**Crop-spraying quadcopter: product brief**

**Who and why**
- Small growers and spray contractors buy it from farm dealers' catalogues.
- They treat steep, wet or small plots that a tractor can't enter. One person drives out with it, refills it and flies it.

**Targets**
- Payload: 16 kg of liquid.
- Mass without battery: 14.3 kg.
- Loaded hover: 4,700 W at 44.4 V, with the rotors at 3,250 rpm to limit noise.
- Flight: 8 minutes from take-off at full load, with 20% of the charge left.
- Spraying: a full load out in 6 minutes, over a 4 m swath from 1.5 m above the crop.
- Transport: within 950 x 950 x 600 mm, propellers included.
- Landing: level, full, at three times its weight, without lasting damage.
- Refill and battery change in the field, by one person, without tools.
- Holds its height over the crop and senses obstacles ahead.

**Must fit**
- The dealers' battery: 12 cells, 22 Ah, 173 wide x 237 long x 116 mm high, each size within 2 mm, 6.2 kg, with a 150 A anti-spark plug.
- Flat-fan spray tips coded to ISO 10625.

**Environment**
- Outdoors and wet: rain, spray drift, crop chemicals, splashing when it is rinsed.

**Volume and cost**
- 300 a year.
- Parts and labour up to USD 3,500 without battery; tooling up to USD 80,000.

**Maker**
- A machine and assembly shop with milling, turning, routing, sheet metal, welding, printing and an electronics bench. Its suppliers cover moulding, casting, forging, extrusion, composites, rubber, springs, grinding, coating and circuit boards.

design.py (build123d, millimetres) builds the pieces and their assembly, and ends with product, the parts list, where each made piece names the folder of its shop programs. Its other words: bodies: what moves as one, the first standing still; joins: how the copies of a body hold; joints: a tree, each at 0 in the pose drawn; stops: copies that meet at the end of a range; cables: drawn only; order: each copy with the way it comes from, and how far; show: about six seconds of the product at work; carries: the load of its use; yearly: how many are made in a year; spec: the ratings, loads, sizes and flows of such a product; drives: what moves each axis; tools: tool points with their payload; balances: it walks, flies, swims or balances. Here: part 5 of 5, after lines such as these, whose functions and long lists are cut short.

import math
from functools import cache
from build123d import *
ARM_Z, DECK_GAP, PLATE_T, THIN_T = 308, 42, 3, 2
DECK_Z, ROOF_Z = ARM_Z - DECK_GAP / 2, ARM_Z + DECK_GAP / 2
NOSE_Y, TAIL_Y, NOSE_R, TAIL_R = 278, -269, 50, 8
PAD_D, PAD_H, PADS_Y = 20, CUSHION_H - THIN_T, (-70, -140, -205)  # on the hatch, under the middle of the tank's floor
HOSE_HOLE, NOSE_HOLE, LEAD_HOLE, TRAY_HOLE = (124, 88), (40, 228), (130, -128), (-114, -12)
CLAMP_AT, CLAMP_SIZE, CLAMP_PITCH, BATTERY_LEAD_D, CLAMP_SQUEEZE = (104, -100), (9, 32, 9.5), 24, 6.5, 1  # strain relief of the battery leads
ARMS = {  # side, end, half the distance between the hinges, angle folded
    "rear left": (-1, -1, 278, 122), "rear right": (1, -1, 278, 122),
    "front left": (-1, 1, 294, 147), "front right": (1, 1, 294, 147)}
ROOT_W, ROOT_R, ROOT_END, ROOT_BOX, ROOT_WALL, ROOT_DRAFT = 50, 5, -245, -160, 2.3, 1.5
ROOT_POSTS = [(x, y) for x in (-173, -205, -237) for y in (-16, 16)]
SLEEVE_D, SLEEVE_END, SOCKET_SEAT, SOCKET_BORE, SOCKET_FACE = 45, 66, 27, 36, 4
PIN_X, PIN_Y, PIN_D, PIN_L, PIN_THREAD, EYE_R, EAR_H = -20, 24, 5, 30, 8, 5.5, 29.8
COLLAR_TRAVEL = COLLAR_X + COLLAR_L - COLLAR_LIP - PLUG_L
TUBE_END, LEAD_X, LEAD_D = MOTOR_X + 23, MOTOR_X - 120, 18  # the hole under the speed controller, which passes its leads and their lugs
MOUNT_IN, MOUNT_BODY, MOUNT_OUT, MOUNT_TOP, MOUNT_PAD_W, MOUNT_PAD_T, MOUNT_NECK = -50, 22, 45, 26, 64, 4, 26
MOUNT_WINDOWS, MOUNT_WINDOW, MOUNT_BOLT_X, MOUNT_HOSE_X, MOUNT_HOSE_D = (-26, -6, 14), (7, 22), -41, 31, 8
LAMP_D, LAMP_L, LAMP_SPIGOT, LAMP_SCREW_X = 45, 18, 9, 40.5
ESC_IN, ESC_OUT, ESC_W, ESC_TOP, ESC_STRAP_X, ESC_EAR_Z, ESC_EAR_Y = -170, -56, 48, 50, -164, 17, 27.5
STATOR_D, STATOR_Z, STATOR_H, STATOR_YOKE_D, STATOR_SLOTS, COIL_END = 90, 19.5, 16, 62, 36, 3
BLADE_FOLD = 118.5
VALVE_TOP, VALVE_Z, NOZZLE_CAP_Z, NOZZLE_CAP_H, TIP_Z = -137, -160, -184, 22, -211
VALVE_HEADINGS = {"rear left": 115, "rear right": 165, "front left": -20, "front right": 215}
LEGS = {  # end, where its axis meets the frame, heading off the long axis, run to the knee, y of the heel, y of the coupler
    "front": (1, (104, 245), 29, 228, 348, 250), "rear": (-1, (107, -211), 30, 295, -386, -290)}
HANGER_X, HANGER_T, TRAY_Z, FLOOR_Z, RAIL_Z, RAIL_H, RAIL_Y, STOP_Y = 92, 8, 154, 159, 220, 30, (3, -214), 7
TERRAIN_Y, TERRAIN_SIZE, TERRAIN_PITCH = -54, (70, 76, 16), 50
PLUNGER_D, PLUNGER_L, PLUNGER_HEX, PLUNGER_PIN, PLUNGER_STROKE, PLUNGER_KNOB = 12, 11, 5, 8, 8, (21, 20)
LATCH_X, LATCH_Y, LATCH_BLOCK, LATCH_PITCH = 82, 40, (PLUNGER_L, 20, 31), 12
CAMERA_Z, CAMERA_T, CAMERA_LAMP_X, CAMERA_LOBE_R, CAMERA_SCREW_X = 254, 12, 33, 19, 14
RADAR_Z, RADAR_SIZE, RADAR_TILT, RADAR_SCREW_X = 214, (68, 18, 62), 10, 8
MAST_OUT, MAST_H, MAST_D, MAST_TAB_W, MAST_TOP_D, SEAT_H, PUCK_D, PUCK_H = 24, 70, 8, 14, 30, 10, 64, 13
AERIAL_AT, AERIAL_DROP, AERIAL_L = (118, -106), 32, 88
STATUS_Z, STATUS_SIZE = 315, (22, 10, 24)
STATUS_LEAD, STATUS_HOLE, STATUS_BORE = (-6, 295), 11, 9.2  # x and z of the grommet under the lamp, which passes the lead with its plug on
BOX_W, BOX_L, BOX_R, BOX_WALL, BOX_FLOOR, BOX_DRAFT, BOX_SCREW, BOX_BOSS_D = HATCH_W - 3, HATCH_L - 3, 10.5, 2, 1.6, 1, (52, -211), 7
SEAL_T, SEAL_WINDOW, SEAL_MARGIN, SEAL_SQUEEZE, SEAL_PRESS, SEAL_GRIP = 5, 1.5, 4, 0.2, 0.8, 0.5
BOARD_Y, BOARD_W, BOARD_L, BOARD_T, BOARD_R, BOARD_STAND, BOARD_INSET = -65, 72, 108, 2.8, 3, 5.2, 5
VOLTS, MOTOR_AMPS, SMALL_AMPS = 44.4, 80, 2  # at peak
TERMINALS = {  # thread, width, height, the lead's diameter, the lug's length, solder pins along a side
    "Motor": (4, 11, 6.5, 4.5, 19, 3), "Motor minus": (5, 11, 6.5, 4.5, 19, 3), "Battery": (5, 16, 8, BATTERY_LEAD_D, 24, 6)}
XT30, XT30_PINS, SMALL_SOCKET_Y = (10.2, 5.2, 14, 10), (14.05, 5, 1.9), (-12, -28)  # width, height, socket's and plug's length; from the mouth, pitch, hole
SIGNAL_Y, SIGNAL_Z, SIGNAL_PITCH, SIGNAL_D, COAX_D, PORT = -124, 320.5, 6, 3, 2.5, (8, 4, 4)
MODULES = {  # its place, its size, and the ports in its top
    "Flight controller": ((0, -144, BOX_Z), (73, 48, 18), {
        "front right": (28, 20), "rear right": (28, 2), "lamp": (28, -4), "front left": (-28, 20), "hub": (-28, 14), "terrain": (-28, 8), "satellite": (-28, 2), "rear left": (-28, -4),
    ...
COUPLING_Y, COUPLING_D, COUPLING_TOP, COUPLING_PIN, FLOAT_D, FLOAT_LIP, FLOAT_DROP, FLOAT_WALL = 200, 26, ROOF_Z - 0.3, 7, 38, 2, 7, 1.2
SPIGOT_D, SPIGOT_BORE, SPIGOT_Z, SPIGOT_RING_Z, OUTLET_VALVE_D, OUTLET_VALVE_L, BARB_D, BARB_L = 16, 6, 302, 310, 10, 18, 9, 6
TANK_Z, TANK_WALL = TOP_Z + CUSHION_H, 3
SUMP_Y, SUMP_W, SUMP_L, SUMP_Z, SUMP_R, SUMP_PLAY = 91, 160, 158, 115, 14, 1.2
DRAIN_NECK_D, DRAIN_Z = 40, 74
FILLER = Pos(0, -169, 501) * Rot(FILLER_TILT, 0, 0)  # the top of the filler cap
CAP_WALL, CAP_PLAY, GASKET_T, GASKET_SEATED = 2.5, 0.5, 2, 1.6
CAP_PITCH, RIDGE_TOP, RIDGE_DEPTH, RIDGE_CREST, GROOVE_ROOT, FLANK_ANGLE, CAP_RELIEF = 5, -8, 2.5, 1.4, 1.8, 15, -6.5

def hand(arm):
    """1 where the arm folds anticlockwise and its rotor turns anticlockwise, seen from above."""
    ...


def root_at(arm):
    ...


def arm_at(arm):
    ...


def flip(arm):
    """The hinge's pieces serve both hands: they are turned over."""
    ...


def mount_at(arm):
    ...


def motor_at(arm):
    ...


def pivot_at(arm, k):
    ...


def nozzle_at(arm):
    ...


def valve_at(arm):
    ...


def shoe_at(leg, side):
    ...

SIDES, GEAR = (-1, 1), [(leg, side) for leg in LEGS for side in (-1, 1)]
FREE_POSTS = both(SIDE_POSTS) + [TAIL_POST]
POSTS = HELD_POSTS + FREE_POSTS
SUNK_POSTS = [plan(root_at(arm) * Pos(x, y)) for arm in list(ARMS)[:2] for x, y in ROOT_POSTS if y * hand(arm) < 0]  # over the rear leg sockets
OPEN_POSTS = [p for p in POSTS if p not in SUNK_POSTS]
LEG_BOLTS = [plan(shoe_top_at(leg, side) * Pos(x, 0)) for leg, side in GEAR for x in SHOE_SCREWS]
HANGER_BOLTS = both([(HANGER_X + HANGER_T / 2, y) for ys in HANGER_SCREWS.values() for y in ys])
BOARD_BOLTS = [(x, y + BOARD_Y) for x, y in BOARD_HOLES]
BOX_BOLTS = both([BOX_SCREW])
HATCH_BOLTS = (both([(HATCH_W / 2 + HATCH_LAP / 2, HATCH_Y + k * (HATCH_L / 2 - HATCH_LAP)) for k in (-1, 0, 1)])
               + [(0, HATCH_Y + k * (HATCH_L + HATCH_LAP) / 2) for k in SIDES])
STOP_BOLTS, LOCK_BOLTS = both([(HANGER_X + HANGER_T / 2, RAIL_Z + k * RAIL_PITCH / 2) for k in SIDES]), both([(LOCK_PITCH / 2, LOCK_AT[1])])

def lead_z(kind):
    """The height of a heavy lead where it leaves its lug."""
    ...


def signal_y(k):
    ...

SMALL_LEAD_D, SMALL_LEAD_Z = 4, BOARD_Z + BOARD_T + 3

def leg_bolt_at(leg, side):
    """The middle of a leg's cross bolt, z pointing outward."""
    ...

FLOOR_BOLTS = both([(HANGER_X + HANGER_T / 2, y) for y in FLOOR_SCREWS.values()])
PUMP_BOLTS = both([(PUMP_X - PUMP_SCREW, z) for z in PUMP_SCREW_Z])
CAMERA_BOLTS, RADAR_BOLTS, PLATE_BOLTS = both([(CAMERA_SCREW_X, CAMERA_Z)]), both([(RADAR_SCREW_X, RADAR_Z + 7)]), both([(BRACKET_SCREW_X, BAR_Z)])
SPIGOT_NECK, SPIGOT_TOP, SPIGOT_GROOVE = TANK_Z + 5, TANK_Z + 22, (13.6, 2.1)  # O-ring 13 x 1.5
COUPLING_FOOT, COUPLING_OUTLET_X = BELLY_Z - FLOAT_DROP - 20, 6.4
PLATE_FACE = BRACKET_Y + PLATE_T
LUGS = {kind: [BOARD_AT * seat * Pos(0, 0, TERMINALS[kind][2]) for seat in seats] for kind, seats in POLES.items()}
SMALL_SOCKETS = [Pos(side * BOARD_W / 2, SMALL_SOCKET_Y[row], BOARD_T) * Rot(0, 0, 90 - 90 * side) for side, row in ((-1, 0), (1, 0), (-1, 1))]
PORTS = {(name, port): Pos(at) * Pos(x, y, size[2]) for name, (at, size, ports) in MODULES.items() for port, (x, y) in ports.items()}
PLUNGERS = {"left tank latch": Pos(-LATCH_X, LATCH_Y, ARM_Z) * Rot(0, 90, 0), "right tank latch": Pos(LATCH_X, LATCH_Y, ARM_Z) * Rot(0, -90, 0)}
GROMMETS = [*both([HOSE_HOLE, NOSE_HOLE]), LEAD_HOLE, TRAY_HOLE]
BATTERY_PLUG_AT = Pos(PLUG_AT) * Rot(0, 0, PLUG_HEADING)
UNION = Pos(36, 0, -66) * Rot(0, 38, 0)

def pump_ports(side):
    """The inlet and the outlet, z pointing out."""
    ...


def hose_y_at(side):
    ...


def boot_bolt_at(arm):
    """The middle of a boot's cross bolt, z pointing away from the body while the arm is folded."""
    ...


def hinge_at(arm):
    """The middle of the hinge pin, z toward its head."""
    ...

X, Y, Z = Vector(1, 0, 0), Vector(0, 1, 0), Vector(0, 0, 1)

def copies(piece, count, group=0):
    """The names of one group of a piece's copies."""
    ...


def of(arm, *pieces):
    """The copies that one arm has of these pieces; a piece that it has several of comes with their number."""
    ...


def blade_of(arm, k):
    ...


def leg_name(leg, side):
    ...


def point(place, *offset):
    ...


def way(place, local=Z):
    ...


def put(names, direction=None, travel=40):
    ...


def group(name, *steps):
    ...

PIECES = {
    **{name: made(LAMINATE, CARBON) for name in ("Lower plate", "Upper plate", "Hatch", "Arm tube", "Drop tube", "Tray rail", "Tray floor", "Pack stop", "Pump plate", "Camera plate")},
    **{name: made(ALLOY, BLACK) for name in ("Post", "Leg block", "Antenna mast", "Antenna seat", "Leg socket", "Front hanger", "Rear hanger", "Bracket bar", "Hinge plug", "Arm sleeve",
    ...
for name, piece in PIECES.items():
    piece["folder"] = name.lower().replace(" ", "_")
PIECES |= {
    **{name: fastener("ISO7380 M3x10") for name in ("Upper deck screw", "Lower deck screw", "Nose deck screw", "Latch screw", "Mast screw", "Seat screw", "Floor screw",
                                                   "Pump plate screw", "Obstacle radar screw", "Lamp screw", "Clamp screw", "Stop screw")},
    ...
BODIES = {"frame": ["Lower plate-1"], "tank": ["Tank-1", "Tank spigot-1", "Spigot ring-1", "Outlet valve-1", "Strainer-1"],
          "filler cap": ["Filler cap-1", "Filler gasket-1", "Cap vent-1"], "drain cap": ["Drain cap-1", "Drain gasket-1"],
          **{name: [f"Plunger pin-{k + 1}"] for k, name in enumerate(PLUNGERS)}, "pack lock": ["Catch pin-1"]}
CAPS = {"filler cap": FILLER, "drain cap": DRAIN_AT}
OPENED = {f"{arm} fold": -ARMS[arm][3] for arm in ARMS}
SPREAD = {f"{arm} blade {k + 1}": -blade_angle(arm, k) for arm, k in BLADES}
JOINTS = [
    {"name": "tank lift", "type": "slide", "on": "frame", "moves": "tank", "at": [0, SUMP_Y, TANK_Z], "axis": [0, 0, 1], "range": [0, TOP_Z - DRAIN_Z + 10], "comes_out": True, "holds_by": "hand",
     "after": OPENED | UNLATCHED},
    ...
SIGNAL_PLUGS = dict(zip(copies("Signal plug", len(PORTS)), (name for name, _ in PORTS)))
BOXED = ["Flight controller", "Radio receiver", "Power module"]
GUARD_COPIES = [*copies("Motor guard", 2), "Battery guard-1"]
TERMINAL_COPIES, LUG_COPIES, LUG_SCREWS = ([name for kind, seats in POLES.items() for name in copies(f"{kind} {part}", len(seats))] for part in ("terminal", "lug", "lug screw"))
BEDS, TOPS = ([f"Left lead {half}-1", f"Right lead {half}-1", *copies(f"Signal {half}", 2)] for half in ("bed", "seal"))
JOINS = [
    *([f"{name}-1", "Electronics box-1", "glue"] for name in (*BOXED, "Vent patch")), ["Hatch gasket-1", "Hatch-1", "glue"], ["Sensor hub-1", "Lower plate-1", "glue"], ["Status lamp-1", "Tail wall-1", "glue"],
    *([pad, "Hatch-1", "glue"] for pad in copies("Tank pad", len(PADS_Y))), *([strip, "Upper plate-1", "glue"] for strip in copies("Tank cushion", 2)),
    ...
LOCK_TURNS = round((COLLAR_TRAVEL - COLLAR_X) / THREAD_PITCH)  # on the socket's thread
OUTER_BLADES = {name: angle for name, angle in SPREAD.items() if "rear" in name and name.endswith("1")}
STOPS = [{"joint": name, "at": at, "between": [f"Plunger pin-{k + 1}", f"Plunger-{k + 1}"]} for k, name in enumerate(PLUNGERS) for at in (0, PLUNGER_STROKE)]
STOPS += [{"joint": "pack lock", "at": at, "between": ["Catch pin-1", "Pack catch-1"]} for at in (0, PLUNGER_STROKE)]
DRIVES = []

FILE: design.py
for arm in ARMS:
    one = lambda piece: of(arm, piece)[0]
    BODIES[f"{arm} arm"] = of(arm, "Hinge link", "Friction washer", "Hinge plug", ("Link dowel", 2), "Arm sleeve", ("Sleeve pinch screw", 2), "Sleeve bolt", "Sleeve nut", "Arm tube", "Motor mount",
                              ("Mount pinch screw", 3), "Mount bolt", "Mount nut", "Arm lamp", ("Lamp screw", 2), "Speed controller", "Controller strap", ("Strap screw", 2),
                              "Motor base", ("Motor screw", 4), "Motor stator", ("Bearing outer ring", 2), "Preload washer", "Nozzle flange", ("Flange screw", 4),
                              "Nozzle boot", "Drop tube", "Boot bolt", "Boot nut", "Nozzle body", "Nozzle cap", "Nozzle tip", "Hose union", "Hose bush")
    BODIES[f"{arm} collar"] = of(arm, "Lock collar", "Collar ring")
    BODIES[f"{arm} rotor"] = of(arm, "Rotor bell", "Motor rotor", "Motor shaft", "Shaft clip", ("Bearing inner ring", 2), "Bearing spacer", "Propeller hub", "Hub cap", ("Hub screw", 4),
                                ("Blade bush", 2), ("Blade washer", 4), ("Wave washer", 2), ("Blade screw", 2), ("Blade nut", 2))
    outer_arm = f"rear {arm.split()[1]} fold"
    JOINTS += [
        # Open, the arm is held by its collar; folded, by the friction at its upright pin
        {"name": f"{arm} fold", "type": "hinge", "on": "frame", "moves": f"{arm} arm", "at": point(root_at(arm), PIN_X, hand(arm) * PIN_Y, 0), "axis": [0, 0, hand(arm)],
         "range": [-ARMS[arm][3], 0], "after": OUTER_BLADES | ({outer_arm: OPENED[outer_arm]} if "front" in arm else {}), "holds_by": of(arm, "Friction washer", "Hinge socket")},
        # The collar slides to the socket and is then screwed onto its M50 x 1.5 thread; the turn and the slide are listed apart
        {"name": f"{arm} lock", "type": "turn-slide", "on": f"{arm} arm", "moves": f"{arm} collar", "at": point(arm_at(arm)), "axis": way(arm_at(arm), -X),
         "range": [0, COLLAR_TRAVEL], "after": OPENED, "holds_by": of(arm, "Collar ring", "Arm sleeve")},
        {"name": f"{arm} rotor", "type": "hinge", "on": f"{arm} arm", "moves": f"{arm} rotor", "at": point(motor_at(arm)), "axis": [0, 0, hand(arm)], "after": OPENED | SPREAD}]
    STOPS += [{"joint": f"{arm} fold", "at": -ARMS[arm][3], "between": of(arm, "Hinge plug", "Hinge socket")},
              {"joint": f"{arm} lock.slide", "at": COLLAR_TRAVEL, "between": of(arm, "Lock collar", "Hinge plug")}]
    DRIVES += [{"joint": f"{arm} rotor", "by": of(arm, "Motor stator", "Motor rotor"), "rated": 3.4, "peak": 6.4, "speed": 29000, "brake": False}]
    for k in (0, 1):
        name, other = f"{arm} blade {k + 1}", f"{arm} blade {2 - k}"
        BODIES[name] = [blade_of(arm, k)]
        JOINTS += [{"name": name, "type": "hinge", "on": f"{arm} rotor", "moves": name, "at": point(pivot_at(arm, k)), "axis": [0, 0, 1],
                    "range": [SPREAD[name] - BLADE_FOLD, SPREAD[name] + BLADE_FOLD], "after": OPENED | {other: SPREAD[other]},
                    "holds_by": [of(arm, ("Blade washer", 4))[2 * k], blade_of(arm, k)]}]
    JOINS += [[one("Hinge socket"), one("Arm root"), "clamp"], [one("Arm sleeve"), one("Arm tube"), "clamp"], [one("Motor mount"), one("Arm tube"), "clamp"],
              [one("Controller strap"), one("Arm tube"), "clamp"],
              [one("Hinge plug"), one("Arm tube"), "glue"], [one("Root liner"), one("Arm root"), "glue"], [one("Friction washer"), one("Hinge link"), "glue"],  # epoxy
              *([dowel, one("Hinge plug"), "press"] for dowel in of(arm, ("Link dowel", 2))),
              [of(arm, ("Bearing outer ring", 2))[0], one("Motor base"), "press"], *([ring, one("Motor shaft"), "press"] for ring in of(arm, ("Bearing inner ring", 2))),
              [one("Motor stator"), one("Motor base"), "glue"], [one("Motor rotor"), one("Rotor bell"), "glue"], [one("Motor shaft"), one("Rotor bell"), "press"],
              [one("Shaft clip"), one("Motor shaft"), "snap"], [one("Drop tube"), one("Nozzle boot"), "press"], [one("Nozzle body"), one("Drop tube"), "clamp"],
              [one("Nozzle cap"), one("Nozzle body"), "press"]]


def arm_steps(arm):
    """One outer arm, built on the bench."""
    at, turned = arm_at(arm), arm_at(arm) * flip(arm)
    out, back, left, right = way(at, X), way(at, -X), way(at, Y), way(at, -Y)
    rings = list(zip(of(arm, ("Bearing outer ring", 2)), of(arm, ("Bearing inner ring", 2))))
    return group(
        f"{arm} arm",
        group(f"{arm} plug", put(of(arm, "Hinge plug")), put(of(arm, "Hinge link"), back, 30), put(of(arm, ("Link dowel", 2)), way(turned), 45),
              put(of(arm, "Friction washer"), way(turned, -Z), 20)),
        group(f"{arm} collar", put(of(arm, "Lock collar")), put(of(arm, "Collar ring"), out, 15)),
        group(f"{arm} bell", put(of(arm, "Rotor bell")), put(of(arm, "Motor shaft"), Z, 55), put(of(arm, "Motor rotor"), -Z)),
        group(f"{arm} motor", put(of(arm, "Motor base")), put(list(rings[0]), -Z), put(of(arm, "Bearing spacer", "Preload washer"), Z), put(list(rings[1]), Z),
              put(of(arm, "Motor stator"), Z), put(f"@{arm} bell", Z, 55), put(of(arm, "Shaft clip"), -Z, 15)),
        group(f"{arm} nozzle", put(of(arm, "Nozzle flange")), put(of(arm, "Nozzle boot"), Z, 75), put(of(arm, "Drop tube"), -Z, 75), put(of(arm, "Nozzle body"), -Z, 25),
              put(of(arm, "Boot bolt"), way(boot_bolt_at(arm)), 35), put(of(arm, "Boot nut"), way(boot_bolt_at(arm), -Z), 15), put(of(arm, "Nozzle tip"), -Z, 20), put(of(arm, "Nozzle cap"), -Z, 35)),
        put(of(arm, "Arm tube")), put(of(arm, "Arm sleeve"), back, 55), put(f"@{arm} collar", back, 40), put(f"@{arm} plug", back, 75),
        put(of(arm, "Sleeve bolt"), Z, 60), put(of(arm, "Sleeve nut"), -Z, 15), put(of(arm, ("Sleeve pinch screw", 2)), way(turned), 35),
        put(of(arm, "Motor mount"), out, 85), put(of(arm, "Mount bolt"), way(turned, -Y), 65), put(of(arm, "Mount nut"), way(turned, Y), 20),
        put(of(arm, "Hose bush"), -Z, 15), put(of(arm, "Arm lamp"), out, 20), put(of(arm, ("Lamp screw", 2))[0], right, 25), put(of(arm, ("Lamp screw", 2))[1], left, 25), put(of(arm, ("Mount pinch screw", 3)), right, 45),
        put(of(arm, "Speed controller"), Z), put(of(arm, "Controller strap"), -Z, 55), put(of(arm, ("Strap screw", 2)), -Z, 65),
        put(f"@{arm} motor", Z), put(of(arm, ("Motor screw", 4)), -Z, 70), put(f"@{arm} nozzle", -Z), put(of(arm, ("Flange screw", 4)), -Z, 50), put(of(arm, "Hose union"), out, 60))


def propeller_steps(arm):
    washers = of(arm, ("Blade washer", 4))
    return group(f"{arm} propeller", put(of(arm, "Propeller hub")), put(of(arm, ("Blade bush", 2)), Z, 20), put(of(arm, ("Wave washer", 2)), Z, 25), put(washers[::2], Z, 25),
                 put([blade_of(arm, k) for k in (0, 1)], Z), put(washers[1::2], Z, 20), put(of(arm, "Hub cap"), Z, 20),
                 put(of(arm, ("Blade screw", 2)), -Z), put(of(arm, ("Blade nut", 2)), Z, 20))


def gear_steps(side):
    """One side of the landing gear: the couplers are slid onto the skid, each leg goes into its coupler, and the sockets go onto the legs."""
    k = SIDES.index(side)
    steps = [put(f"Skid-{k + 1}")]
    for n, leg in ((k, "front"), (k + 2, "rear")):
        name, end, bolt = leg_name(leg, side), Y * LEGS[leg][0], leg_bolt_at(leg, side)
        steps += [put(f"Skid coupler-{n + 1}", end, 30), put(name, end, 30), put(copies("Coupler bolt", 2, n), X * side, 45), put(copies("Coupler nut", 2, n), X * -side, 15),
                  put(f"Coupler pinch screw-{n + 1}", X * side, 25), put(f"Leg socket-{n + 1}", way(shoe_at(leg, side), -X), 40),
                  put(f"Leg bolt-{n + 1}", way(bolt, -Z), 45), put(f"Leg nut-{n + 1}", way(bolt), 15), put(f"Leg pinch screw-{n + 1}", way(shoe_at(leg, side), -Y), 25)]
    return group(f"gear {k + 1}", *steps)


def hinge_steps(arm):
    """The arm's leads and hose are drawn through the root, the flank and the hatch being open; then it is pinned on."""
    head, foot = way(hinge_at(arm)), way(hinge_at(arm), -Z)
    return [{"put": [f"@{arm} arm"], "path": [list(Vector(way(root_at(arm), Y * hand(arm))) * 25), [0, 0, 320]]},
            put(of(arm, "Hinge bush"), head, 15), put(of(arm, "Hinge pin"), head, 50), put(of(arm, "Disc springs"), foot, 15), put(of(arm, "Hinge nut"), foot, 20)]


def by_hatch(name, across):
    """A piece goes down through the hatch, and then across into its place."""
    return {"put": [name], "path": [[across, 0, 0], [0, 0, 60]]}


ORDER = [
    *(group(f"{arm} root", put(of(arm, "Arm root")), put(of(arm, "Root liner"), way(root_at(arm), X), 55), put(of(arm, ("Root post", len(ROOT_POSTS))), Z, 50), put(of(arm, "Hinge socket"), way(root_at(arm), X), 50),
            put(of(arm, "Socket bolt"), Z, 60), put(of(arm, "Socket nut"), -Z, 15), put(of(arm, ("Socket pinch screw", 2)), Z * hand(arm), 35)) for arm in ARMS),
    group("roof", put("Upper plate-1"), put(copies("Hatch nut", len(HATCH_BOLTS)), -Z, 10)),
    group("box", put("Electronics box-1"), put("Vent patch-1", X, 10), put(BEDS, Z, 50)), group("hatch", put("Hatch-1"), put("Hatch gasket-1", -Z, 10)),
    group("board", put("Power board-1"), put(TERMINAL_COPIES + copies("Small socket", 3), Z, 15)),
    *(group(f"latch {k + 1}", put(f"Latch block-{k + 1}"), put([f"Plunger-{k + 1}", f"Plunger pin-{k + 1}"], way(place, -Z), 25)) for k, place in enumerate(PLUNGERS.values())),
    group("catch", put("Lock block-1"), put(["Pack catch-1", "Catch pin-1"], -Z, 25)),
    group("antenna", put("Antenna seat-1"), put("Satellite antenna-1", Z, 20), put(copies("Antenna screw", 2), -Z, 20)),
    group("tray", put("Tray floor-1"), put(["Terrain radar-1", "@catch"], -Z), put(copies("Terrain radar screw", 4) + copies("Lock block screw", 2), Z, 20),
          put([*copies("Front hanger", 2), *copies("Rear hanger", 2)], Z), put(copies("Floor screw", len(FLOOR_BOLTS)), -Z),
          put("Pack stop-1", Y, 20), put(copies("Stop screw", len(STOP_BOLTS)), Y, 20),
          put("Tray rail-1", Z, 90), put("Tray rail-2", Z, 90), put(copies("Rail screw", 4), X, 20), put(copies("Rail screw", 4, 1), -X, 20), put(copies("Pack buffer", 2), -Y, 20)),
    *(group(f"{name} pump", put(f"{name.title()} pump-1"), *(put(f"Pump fitting-{2 * k + n + 1}", way(port), 20) for n, port in enumerate(pump_ports(SIDES[k])))) for k, name in enumerate(("left", "right"))),
    group("nose unit", put("Pump plate-1"), put(["Bracket bar-1", "@left pump", "@right pump"], -Y), put(copies("Pump plate screw", len(PUMP_BOLTS + PLATE_BOLTS)), Y, 20),
          put("Obstacle radar-1", Y), put(copies("Obstacle radar screw", 2), -Y, 70), put("Camera-1", Y), put("Camera plate-1", Y), put(copies("Camera screw", 2), Y), put(copies("Camera nut", 2), -Y, 70)),
    *(gear_steps(side) for side in SIDES), *(arm_steps(arm) for arm in ARMS), *(propeller_steps(arm) for arm in ARMS),
    group("drain cap", put("Drain cap-1"), put("Drain gasket-1", Z, 25)),
    group("filler cap", put("Filler cap-1"), put("Filler gasket-1", way(FILLER, -Z), 30), put("Cap vent-1", way(FILLER), 15)),
    group("tank", put("Tank-1"), put("Tank spigot-1", -Z, 30), put("Spigot ring-1", -Z, 20), put("Outlet valve-1", -Z, 25), put("Strainer-1", -Z, 50),
          *(put(f"@{name}", way(place), 45) | {"lead": CAP_PITCH, "at": point(place)} for name, place in CAPS.items())),
    put("Lower plate-1"), put(copies("Grommet", len(GROMMETS)), -Z, 10), put([f"@{arm} root" for arm in ARMS], Z), put(copies("Post", len(FREE_POSTS)), Z, 50),
    put(copies("Lower deck screw", len(OPEN_POSTS)) + copies("Sunk deck screw", len(SUNK_POSTS)), -Z, 20),
    put("@box", Z, 50), put(copies("Box screw", len(BOARD_BOLTS + BOX_BOLTS)), -Z, 25), put("@board", Z, 50),
    put(copies("Board nut", 4) + copies("Box nut", 2), Z, 50), put(GUARD_COPIES, Z, 50), put([f"{name}-1" for name in MODULES], Z, 50),
    put(["@latch 1", "@latch 2", "Antenna mast-1", *copies("Aerial socket", 2)], Z, 50), put(copies("Latch screw", 4) + copies("Mast screw", 2) + copies("Aerial nut", 2), -Z, 20),
    put(["Coupling bellows-1", *copies("Pack pad", 2)], -Z, 15), put("Tank coupling-1", Z, 45), put(["@nose unit", "@tray", *copies("Aerial", 2)], -Z, 55), put(copies("Nose deck screw", 2) + copies("Hanger screw", len(HANGER_BOLTS)), Z, 60),
    put([plug for plug, name in SIGNAL_PLUGS.items() if name not in BOXED], Z, 50),
    put(copies("Leg block", len(GEAR)) + ["Nose wall-1", "Tail wall-1"], Z, 50), put("@roof", Z),
    put(copies("Upper deck screw", len(POSTS)), Z, 50), *({"put": [f"@gear {k + 1}"], "path": [[side * 3, 0, -2], [side * 300, 0, 0]]} for k, side in enumerate(SIDES)), put(copies("Leg socket bolt", len(LEG_BOLTS)), Z, 90),
    put("Lamp grommet-1", -Y, 10), put("Status lamp-1", -Y), put("@antenna", Z, 20), put("Seat screw-1", X, 40),
    put(copies("Hose Y", 2), -Z, 100), put(["Battery plug-1", "Plug boot-1"], -Z),  # its leads go up through their grommet, lugs first
    {"put": ["Lead clamp-1"], "path": [[0, 0, -10], [60, 0, 0]]}, put(copies("Clamp screw", 2), Z, 20),
    *(step for arm in list(ARMS)[::-1] for step in hinge_steps(arm)),
    *(by_hatch(f"Small plug-{k + 1}", 6.5 * way(place, X)[0]) for k, place in enumerate(SMALL_SOCKETS)),
    put(LUG_COPIES + [plug for plug, name in SIGNAL_PLUGS.items() if name in BOXED], Z, 50), put(LUG_SCREWS, Z, 50), put(TOPS, Z, 50),
    put("@hatch", Z), put(copies("Hatch screw", len(HATCH_BOLTS)) + copies("Tank pad", len(PADS_Y)) + copies("Tank cushion", 2), Z),
    put("@tank", Z, 330) | {"aside": {f"Plunger pin-{k + 1}": [side * PLUNGER_STROKE, 0, 0] for k, side in enumerate(SIDES)}},
    *(step for arm in list(ARMS)[::-1] for step in (put(f"@{arm} propeller", Z, 170), put(of(arm, ("Hub screw", 4)), Z, 50))),
]


def via(body, place, spot, direction):
    return [body, point(place, *spot), way(place, Vector(direction).normalized())]


def deck(*stations, side=1, body="frame"):
    """Stations (x, y, z, dx, dy, dz) of a cable on the right, or of its twin on the left."""
    return [via(body, Location(), (side * x, y, z), (side * dx, dy, dz)) for x, y, z, dx, dy, dz in stations]


def cable(d, finish, *runs):
    return {"d": d, "finish": finish, "through": [station for run in runs for station in run]}


def through_hinge(arm, y, z):
    """A lead's way from the root's mouth through the hinge into the outer tube."""
    y, inner = y * hand(arm), (y + 8.5) * hand(arm)
    return [*(via("frame", root_at(arm), spot, X) for spot in ((ROOT_END, inner, z), (ROOT_BOX, inner, z), (-SLEEVE_END - 10, y, z), (-2, y, z))),
            *(via(f"{arm} arm", arm_at(arm), spot, X) for spot in ((2, y, z), (SLEEVE_END + 10, y, z)))]


def through_seal(y, z, side):
    return deck(*((BOX_W / 2 + out, y, z, 1, 0, 0) for out in (-SEAL_T - BOX_WALL - 1.5, 1)), side=side)


def from_port(module, port):
    return [via("frame", PORTS[module, port], (0, 0, PORT[2]), Z)]


def to_port(module, port):
    return [via("frame", PORTS[module, port], (0, 0, PORT[2]), -Z)]


def from_lug(kind, k, side):
    """A heavy lead from its lug out of the box."""
    place = LUGS[kind][k]
    return deck((side * place.position.X + TERMINALS[kind][4], place.position.Y, lead_z(kind), 1, 0, 0), side=side) + through_seal(place.position.Y, lead_z(kind), side)


def from_controller(port, side):
    """A signal lead from the flight controller out of the box."""
    return from_port("Flight controller", port) + through_seal(PORTS["Flight controller", port].position.Y, SIGNAL_Z, side)


def over_latch(x, z):
    return [(x, LATCH_Y + k * 22, z, 0, 1, 0) for k in SIDES]


RED, DARK, WHITE, CLEAR_HOSE = "red rubber", "black rubber", "white rubber", "clear"

# Supply rails:
#   44.4 V, 112 A in hover, 150 A in the steepest climb that the flight controller allows, and 326 A for the moment that all four controllers reach their limit:
#     the 12-cell pack in the tray, by the AS150U plug (the only isolator) and two 8 AWG silicone leads, bolted to the power board. 5 s at 326 A warm leads and plug by 35 K.
#     The pack is sold apart and has its own protection. The motors' lines have no fuse, which would bring the craft down: their controllers limit the current.
#     Each motor: its speed controller, by a 10 AWG silicone pair bolted to the board (27 A, 80 A at peak), then three phase leads. No brake and no encoder.
#     Each pump: its own driver, by a fused XT30 socket (1.4 A); the speed signal comes from the sensor hub.
#     The power module: by a fused XT30 socket (2 A).
#   5 V, 5 A from the power module: the flight controller, and by it the satellite antenna, the status lamp and the terrain radar.
#     The arm lamps hang on their speed controllers.
#   12 V, 4 A from the power module: the radio receiver, and by it the camera with its lamps; the sensor hub, and by it the obstacle radar.
#   The flight controller commands each speed controller by a three-core lead and the sensor hub by CAN; the stop is the disarm switch of the radio.
CABLES = []
LOW, HIGH, PLUG_END = DECK_Z + 4, ROOF_Z - 3, BOARD_W / 2 + XT30[3]  # the lanes under and over the tank's latches
for n, (arm, (side, end, *_)) in enumerate(ARMS.items()):
    body, at, h = f"{arm} arm", mount_at(arm), hand(arm)
    for finish, y, z, k in ((RED, -12, -2.6, -1), (DARK, -11.5, 2.8, 1)):
        run = [*over_latch(99.5 + 2.7 * k, LOW), (94 + 2 * k, 118, ARM_Z + z, 0, 1, 0.1)] if end > 0 else [(87 - 4 * k, -84, 302 + k, 0, -1, 0), (80, -130, ARM_Z + z, 0, -1, 0)]
        CABLES.append(cable(TERMINALS["Motor"][3], finish, from_lug("Motor minus" if k > 0 else "Motor", n, side), deck(*run, side=side), through_hinge(arm, y, z),
                            [via(body, arm_at(arm), (LEAD_X - 1.5, 2.6 * k * h, top), Z) for top in (17, 21)]))
    run = [(76, -112, SIGNAL_Z, 0, 1, 0), (78, -30, 321, 0.1, 1, 0), *over_latch(92, 322), (102, 122, 317, 0.1, 1, -0.2)] if end > 0 else []
    CABLES.append(cable(SIGNAL_D, WHITE, from_controller(arm, side), deck(*run, side=side), through_hinge(arm, -5.5, 3), [via(body, arm_at(arm), (LEAD_X + 3.5, 0, z), Z) for z in (17, 21)]))
    for y in (-4.5, 0, 4.5):
        CABLES.append(cable(3.5, DARK, [via(body, at, (ESC_OUT, y, 36.5), X), via(body, at, (-STATOR_D / 2 + 6, y, MOUNT_TOP + STATOR_Z - COIL_END), Z)]))
    for finish, k in ((RED, -1), (DARK, 1)):
        CABLES.append(cable(1.5, finish, [via(body, arm_at(arm), (LEAD_X + 3, 3.5 * k, 21), -Z), *(via(body, at, (x, k, 9), X) for x in (MOUNT_BOLT_X, MOUNT_OUT - LAMP_SPIGOT))]))
    toward = Vector(way(at, X)).get_signed_angle(Vector(way(valve_at(arm), -X)), Z)
    bypass = VALVE_HEADINGS[arm] + 180 - toward / 3
    fork = via("frame", hose_y_at(side), (6 * end, 0, 19), Z)
    run = [(HOSE_HOLE[0], HOSE_HOLE[1] + 3.5 * end, DECK_Z, 0, 0, 1)] + (
        [(107, 120, 307, -0.5, 1, 0)] if end > 0 else [(106, 48, 324, -0.3, -1, 0), (101, -20, 316, -0.1, -1, -0.2), (98, -90, 302, -0.2, -1, 0), (88, -132, 302, 0, -1, 0)])
    CABLES.append(cable(6, CLEAR_HOSE, [fork], deck(*run, side=side), through_hinge(arm, -6, -4),
                        [via(body, at, (MOUNT_BOLT_X, 0, -6), X), via(body, at, (8, 0, 4), X), via(body, at, (MOUNT_HOSE_X, 0, -SLEEVE_D / 2), -Z), via(body, at * UNION, (0, 0, 16), -Z)]))
    CABLES.append(cable(6, CLEAR_HOSE, [via(body, at * UNION, (0, 0, -16), -Z), via(body, Pos(nozzle_at(arm).position) * Rot(0, 0, bypass), (20, 0, VALVE_TOP + 12), -Z), via(body, valve_at(arm), (-16, 0, VALVE_Z + 8), (0.3, 0, -1))]))
for side in SIDES:
    inlet, outlet = pump_ports(side)
    CABLES += [
        cable(8, CLEAR_HOSE, deck((COUPLING_OUTLET_X, COUPLING_Y, COUPLING_FOOT, 0, 0, -1), (20, 186, 160, 0.1, 0, -1), (43, 216, 120, 0.6, 0.8, 0), side=side), [via("frame", inlet, (0, 0, 16.5), -Z)]),
        cable(8, CLEAR_HOSE, [via("frame", outlet, (0, 0, 16.5), Z)], deck((168, 190, 190, 0.1, -1, 0), side=side), [via("frame", hose_y_at(side), (0, 0, -19), Z)]),
        cable(SMALL_LEAD_D, DARK, deck((PLUG_END, BOARD_Y + SMALL_SOCKET_Y[0], SMALL_LEAD_Z, 1, 0, 0), side=side), through_seal(BOARD_Y + SMALL_SOCKET_Y[0], SMALL_LEAD_Z, side),
              deck((92, -48, 292, 0.3, 1, 0), (105, -12, 292, 0.15, 1, 0), *over_latch(107.5, LOW), (88, 135, LOW, -0.2, 1, 0), (80, 182, 296, -0.6, 1, 0.2),
                   (NOSE_HOLE[0], NOSE_HOLE[1] - 3, DECK_Z, 0, 0, -1), (53, 235, 267, 0.5, 0.4, -1), side=side)),
        cable(2, WHITE, from_port("Sensor hub", f"{'left' if side < 0 else 'right'} pump"),
              deck((28, 236, 314, 1, -0.1, 0), (NOSE_HOLE[0] + 5, NOSE_HOLE[1] + 1, DECK_Z, 0, 0, -1), (59, 232, 267, 0.4, 0.2, -1), side=side)),
        cable(COAX_D, DARK, from_port("Radio receiver", f"{'left' if side < 0 else 'right'} aerial"), deck((46, -170, SIGNAL_Z, 0.2, 1, 0), side=side), through_seal(signal_y(5), SIGNAL_Z, side),
              deck((76, -154, 308, 0, 0, -1), (75, -138, 292, 0, 1, 0), (AERIAL_AT[0] - 9, AERIAL_AT[1], DECK_Z + 6, 1, 0, 0), side=side))]
for n, (finish, k) in enumerate(zip((RED, DARK), (1, -1))):
    gripped = [(CLAMP_AT[0] + end * CLAMP_SIZE[0] / 2, CLAMP_AT[1] + k * BATTERY_LEAD_D / 2, ROOF_Z - (BATTERY_LEAD_D - CLAMP_SQUEEZE) / 2, 1, 0, 0) for end in SIDES]
    CABLES.append(cable(BATTERY_LEAD_D, finish, from_lug("Battery", n, 1),
                        deck(*gripped, (LEAD_HOLE[0] + 2.5 * k, LEAD_HOLE[1] + 3.3 * k, DECK_Z - 2, 0, -0.2, -1), (140 + 3.5 * k, -200, 262, 0.1, -1, -0.2), (160 + 3.5 * k, -256, 213, 0.3, -0.3, -1)),
                        [via("frame", BATTERY_PLUG_AT, (3.6 * k, 0, 0), -Z)]))
MODULE_AT, MODULE_SIZE, _ = MODULES["Power module"]
pigtail = lambda x, y: [via("frame", Pos(MODULE_AT), (x, y, MODULE_SIZE[2]), Z)]
CABLES += [
    cable(12, CLEAR_HOSE, deck((0, SUMP_Y, DRAIN_Z + CAP_WALL + 40, 0, 0, 1), (0, COUPLING_Y - 84, SPIGOT_TOP, 0, 0, 1), (0, COUPLING_Y - 42, SPIGOT_TOP + 42, 0, 1, 0),
                               (0, COUPLING_Y, SPIGOT_TOP, 0, 0, -1), body="tank")),
    cable(SIGNAL_D, DARK, deck((-PLUG_END, BOARD_Y + SMALL_SOCKET_Y[1], SMALL_LEAD_Z, -1, 0, 0), (-56, -103, SMALL_LEAD_Z, 0, -1, 0), (-49, -124, SMALL_LEAD_Z, 0.2, -1, 0), (-45, MODULE_AT[1] + MODULE_SIZE[1] / 2, SMALL_LEAD_Z, 0, -1, 0))),
    cable(SIGNAL_D, DARK, pigtail(2, 10), deck((-30.5, -169, 320, 0.2, 1, 0)), to_port("Flight controller", "5 V")),
    cable(SIGNAL_D, DARK, pigtail(8, -12), deck((-16, -204, 319, 1, -0.3, 0)), to_port("Radio receiver", "12 V")),
    cable(SIGNAL_D, WHITE, from_port("Flight controller", "radio"), deck((28, -169.5, 320, 0, -1, 0)), to_port("Radio receiver", "control")),
    cable(SIGNAL_D, WHITE, from_controller("hub", -1), deck((80, -112, HIGH, 0, 1, 0), *over_latch(85, HIGH), (85, 160, HIGH, 0, 1, 0), (40, 212, 322, -1, 0.6, -0.1), side=-1), to_port("Sensor hub", "control")),
    cable(SIGNAL_D, DARK, pigtail(12, 12), deck((0, -152, SIGNAL_Z, 0.4, 1, 0), (22, signal_y(1), SIGNAL_Z, 1, 0, 0)), through_seal(signal_y(1), SIGNAL_Z, 1),
          deck((77, -114, HIGH, 0, 1, 0), *over_latch(84, HIGH), (84, 160, HIGH, 0, 1, 0), (40, 210, 322, -1, 0.6, -0.1)), to_port("Sensor hub", "12 V")),
    cable(SIGNAL_D, DARK, from_port("Radio receiver", "camera"), deck((14, -155, SIGNAL_Z, 0, 1, 0), (30, signal_y(2), SIGNAL_Z, 1, 0, 0)), through_seal(signal_y(2), SIGNAL_Z, 1),
          deck((81, -116, HIGH, 0, 1, 0), *over_latch(88, HIGH), (88, 162, HIGH, 0, 1, 0), (56, 212, 316, -0.6, 1, -0.4),
               (NOSE_HOLE[0] - 1, NOSE_HOLE[1] + 4, DECK_Z, 0, 0, -1), (32, 236, 271, -1, 0.4, -0.6), (0, 254, CAMERA_Z + 5, 0, 1, 0), (0, PLATE_FACE + 1, CAMERA_Z + 5, 0, 1, 0))),
    cable(SIGNAL_D, DARK, from_port("Sensor hub", "radar"), deck((-26, 243, 314, -1, -0.3, 0), (-NOSE_HOLE[0] + 1, NOSE_HOLE[1] + 4, DECK_Z, 0, 0, -1), (-32, 240, 268, 0.6, 0.6, -1), (-27, 268, 240, 0, 1, -0.2),
                                                                (-27, PLATE_FACE + 12, RADAR_Z + 2, 0, 0, -1))),
    cable(SIGNAL_D, DARK, from_controller("terrain", -1), deck((-96, -110, 320, -0.4, 1, 0), (-113, -40, 312, 0, 1, -0.3), (*TRAY_HOLE, DECK_Z - 4, 0, 0, -1), (-105, -22, 245, 0, 0, -1), (-105, -27, 167, 0, 0, -1),
                                                               (-85, -32, FLOOR_Z - 10, 1, -0.2, 0), (-TERRAIN_SIZE[0] / 2, -40, FLOOR_Z - 10, 1, 0, 0))),
    cable(SIGNAL_D, DARK, from_controller("lamp", 1), deck((77, -160, 323.5, -0.1, -1, 0.2), (70.5, -180, 324, 0, -1, 0), (70.5, -208, 320, 0, -1, -0.1), (40, -232, 312, -1, -0.1, -0.2), (-7, -252, STATUS_LEAD[1], 0, -1, 0),
                                                           (STATUS_LEAD[0], TAIL_Y, STATUS_LEAD[1], 0, -1, 0), (STATUS_LEAD[0], TAIL_Y - 8.5, STATUS_Z - STATUS_SIZE[2] / 2, 0, 0, 1))),
    cable(SIGNAL_D, DARK, from_controller("satellite", -1), deck((-120, -128, 322, -1, 0, 0), (-168, -165, 336, 0, -1, 0.2), (-156, -238, DECK_Z + MAST_H, 0, 0, 1))),
]

product = {
    "name": "F16 agricultural spraying quadcopter drone",
    "yearly": 300,
    "pieces": PIECES, "bodies": BODIES, "joins": JOINS, "joints": JOINTS, "stops": STOPS, "drives": DRIVES, "cables": CABLES, "order": ORDER,
    "balances": True,
    "tools": [{"on": "Tank-1", "at": [0, 30, TANK_Z + 20], "payload_kg": 16}],
    "carries": [{"on": ["Tank-1"], "newtons": 160}, {"on": ["Tray floor-1"], "newtons": 152}],  # the pack and the push of its pads
    "show": [{"move": OUTER_BLADES, "seconds": 0.5},
             {"move": {name: angle for name, angle in OPENED.items() if "rear" in name}, "seconds": 1.2},
             {"move": {name: angle for name, angle in OPENED.items() if "front" in name}, "seconds": 1.2},
             {"move": {f"{arm} lock.slide": COLLAR_TRAVEL for arm in ARMS} | {f"{arm} lock.turn": 360 * LOCK_TURNS for arm in ARMS} | SPREAD, "seconds": 1.4},
             {"move": {f"{arm} rotor": 1440 for arm in ARMS}, "seconds": 3, "steady": True}],
    "spec": {"grams": 14300, "volts": VOLTS, "watts": 4700, "use": "outdoor, wet", "rpm": 3250,  # the mass is without the battery; watts and rpm are those of a loaded hover
             "flows": [{"of": "water", "bar": 0.05, "in": point(FILLER, 0, 0, RIDGE_TOP), "out": [0, COUPLING_Y, SPIGOT_Z + 8], "bore": 5}]},
}
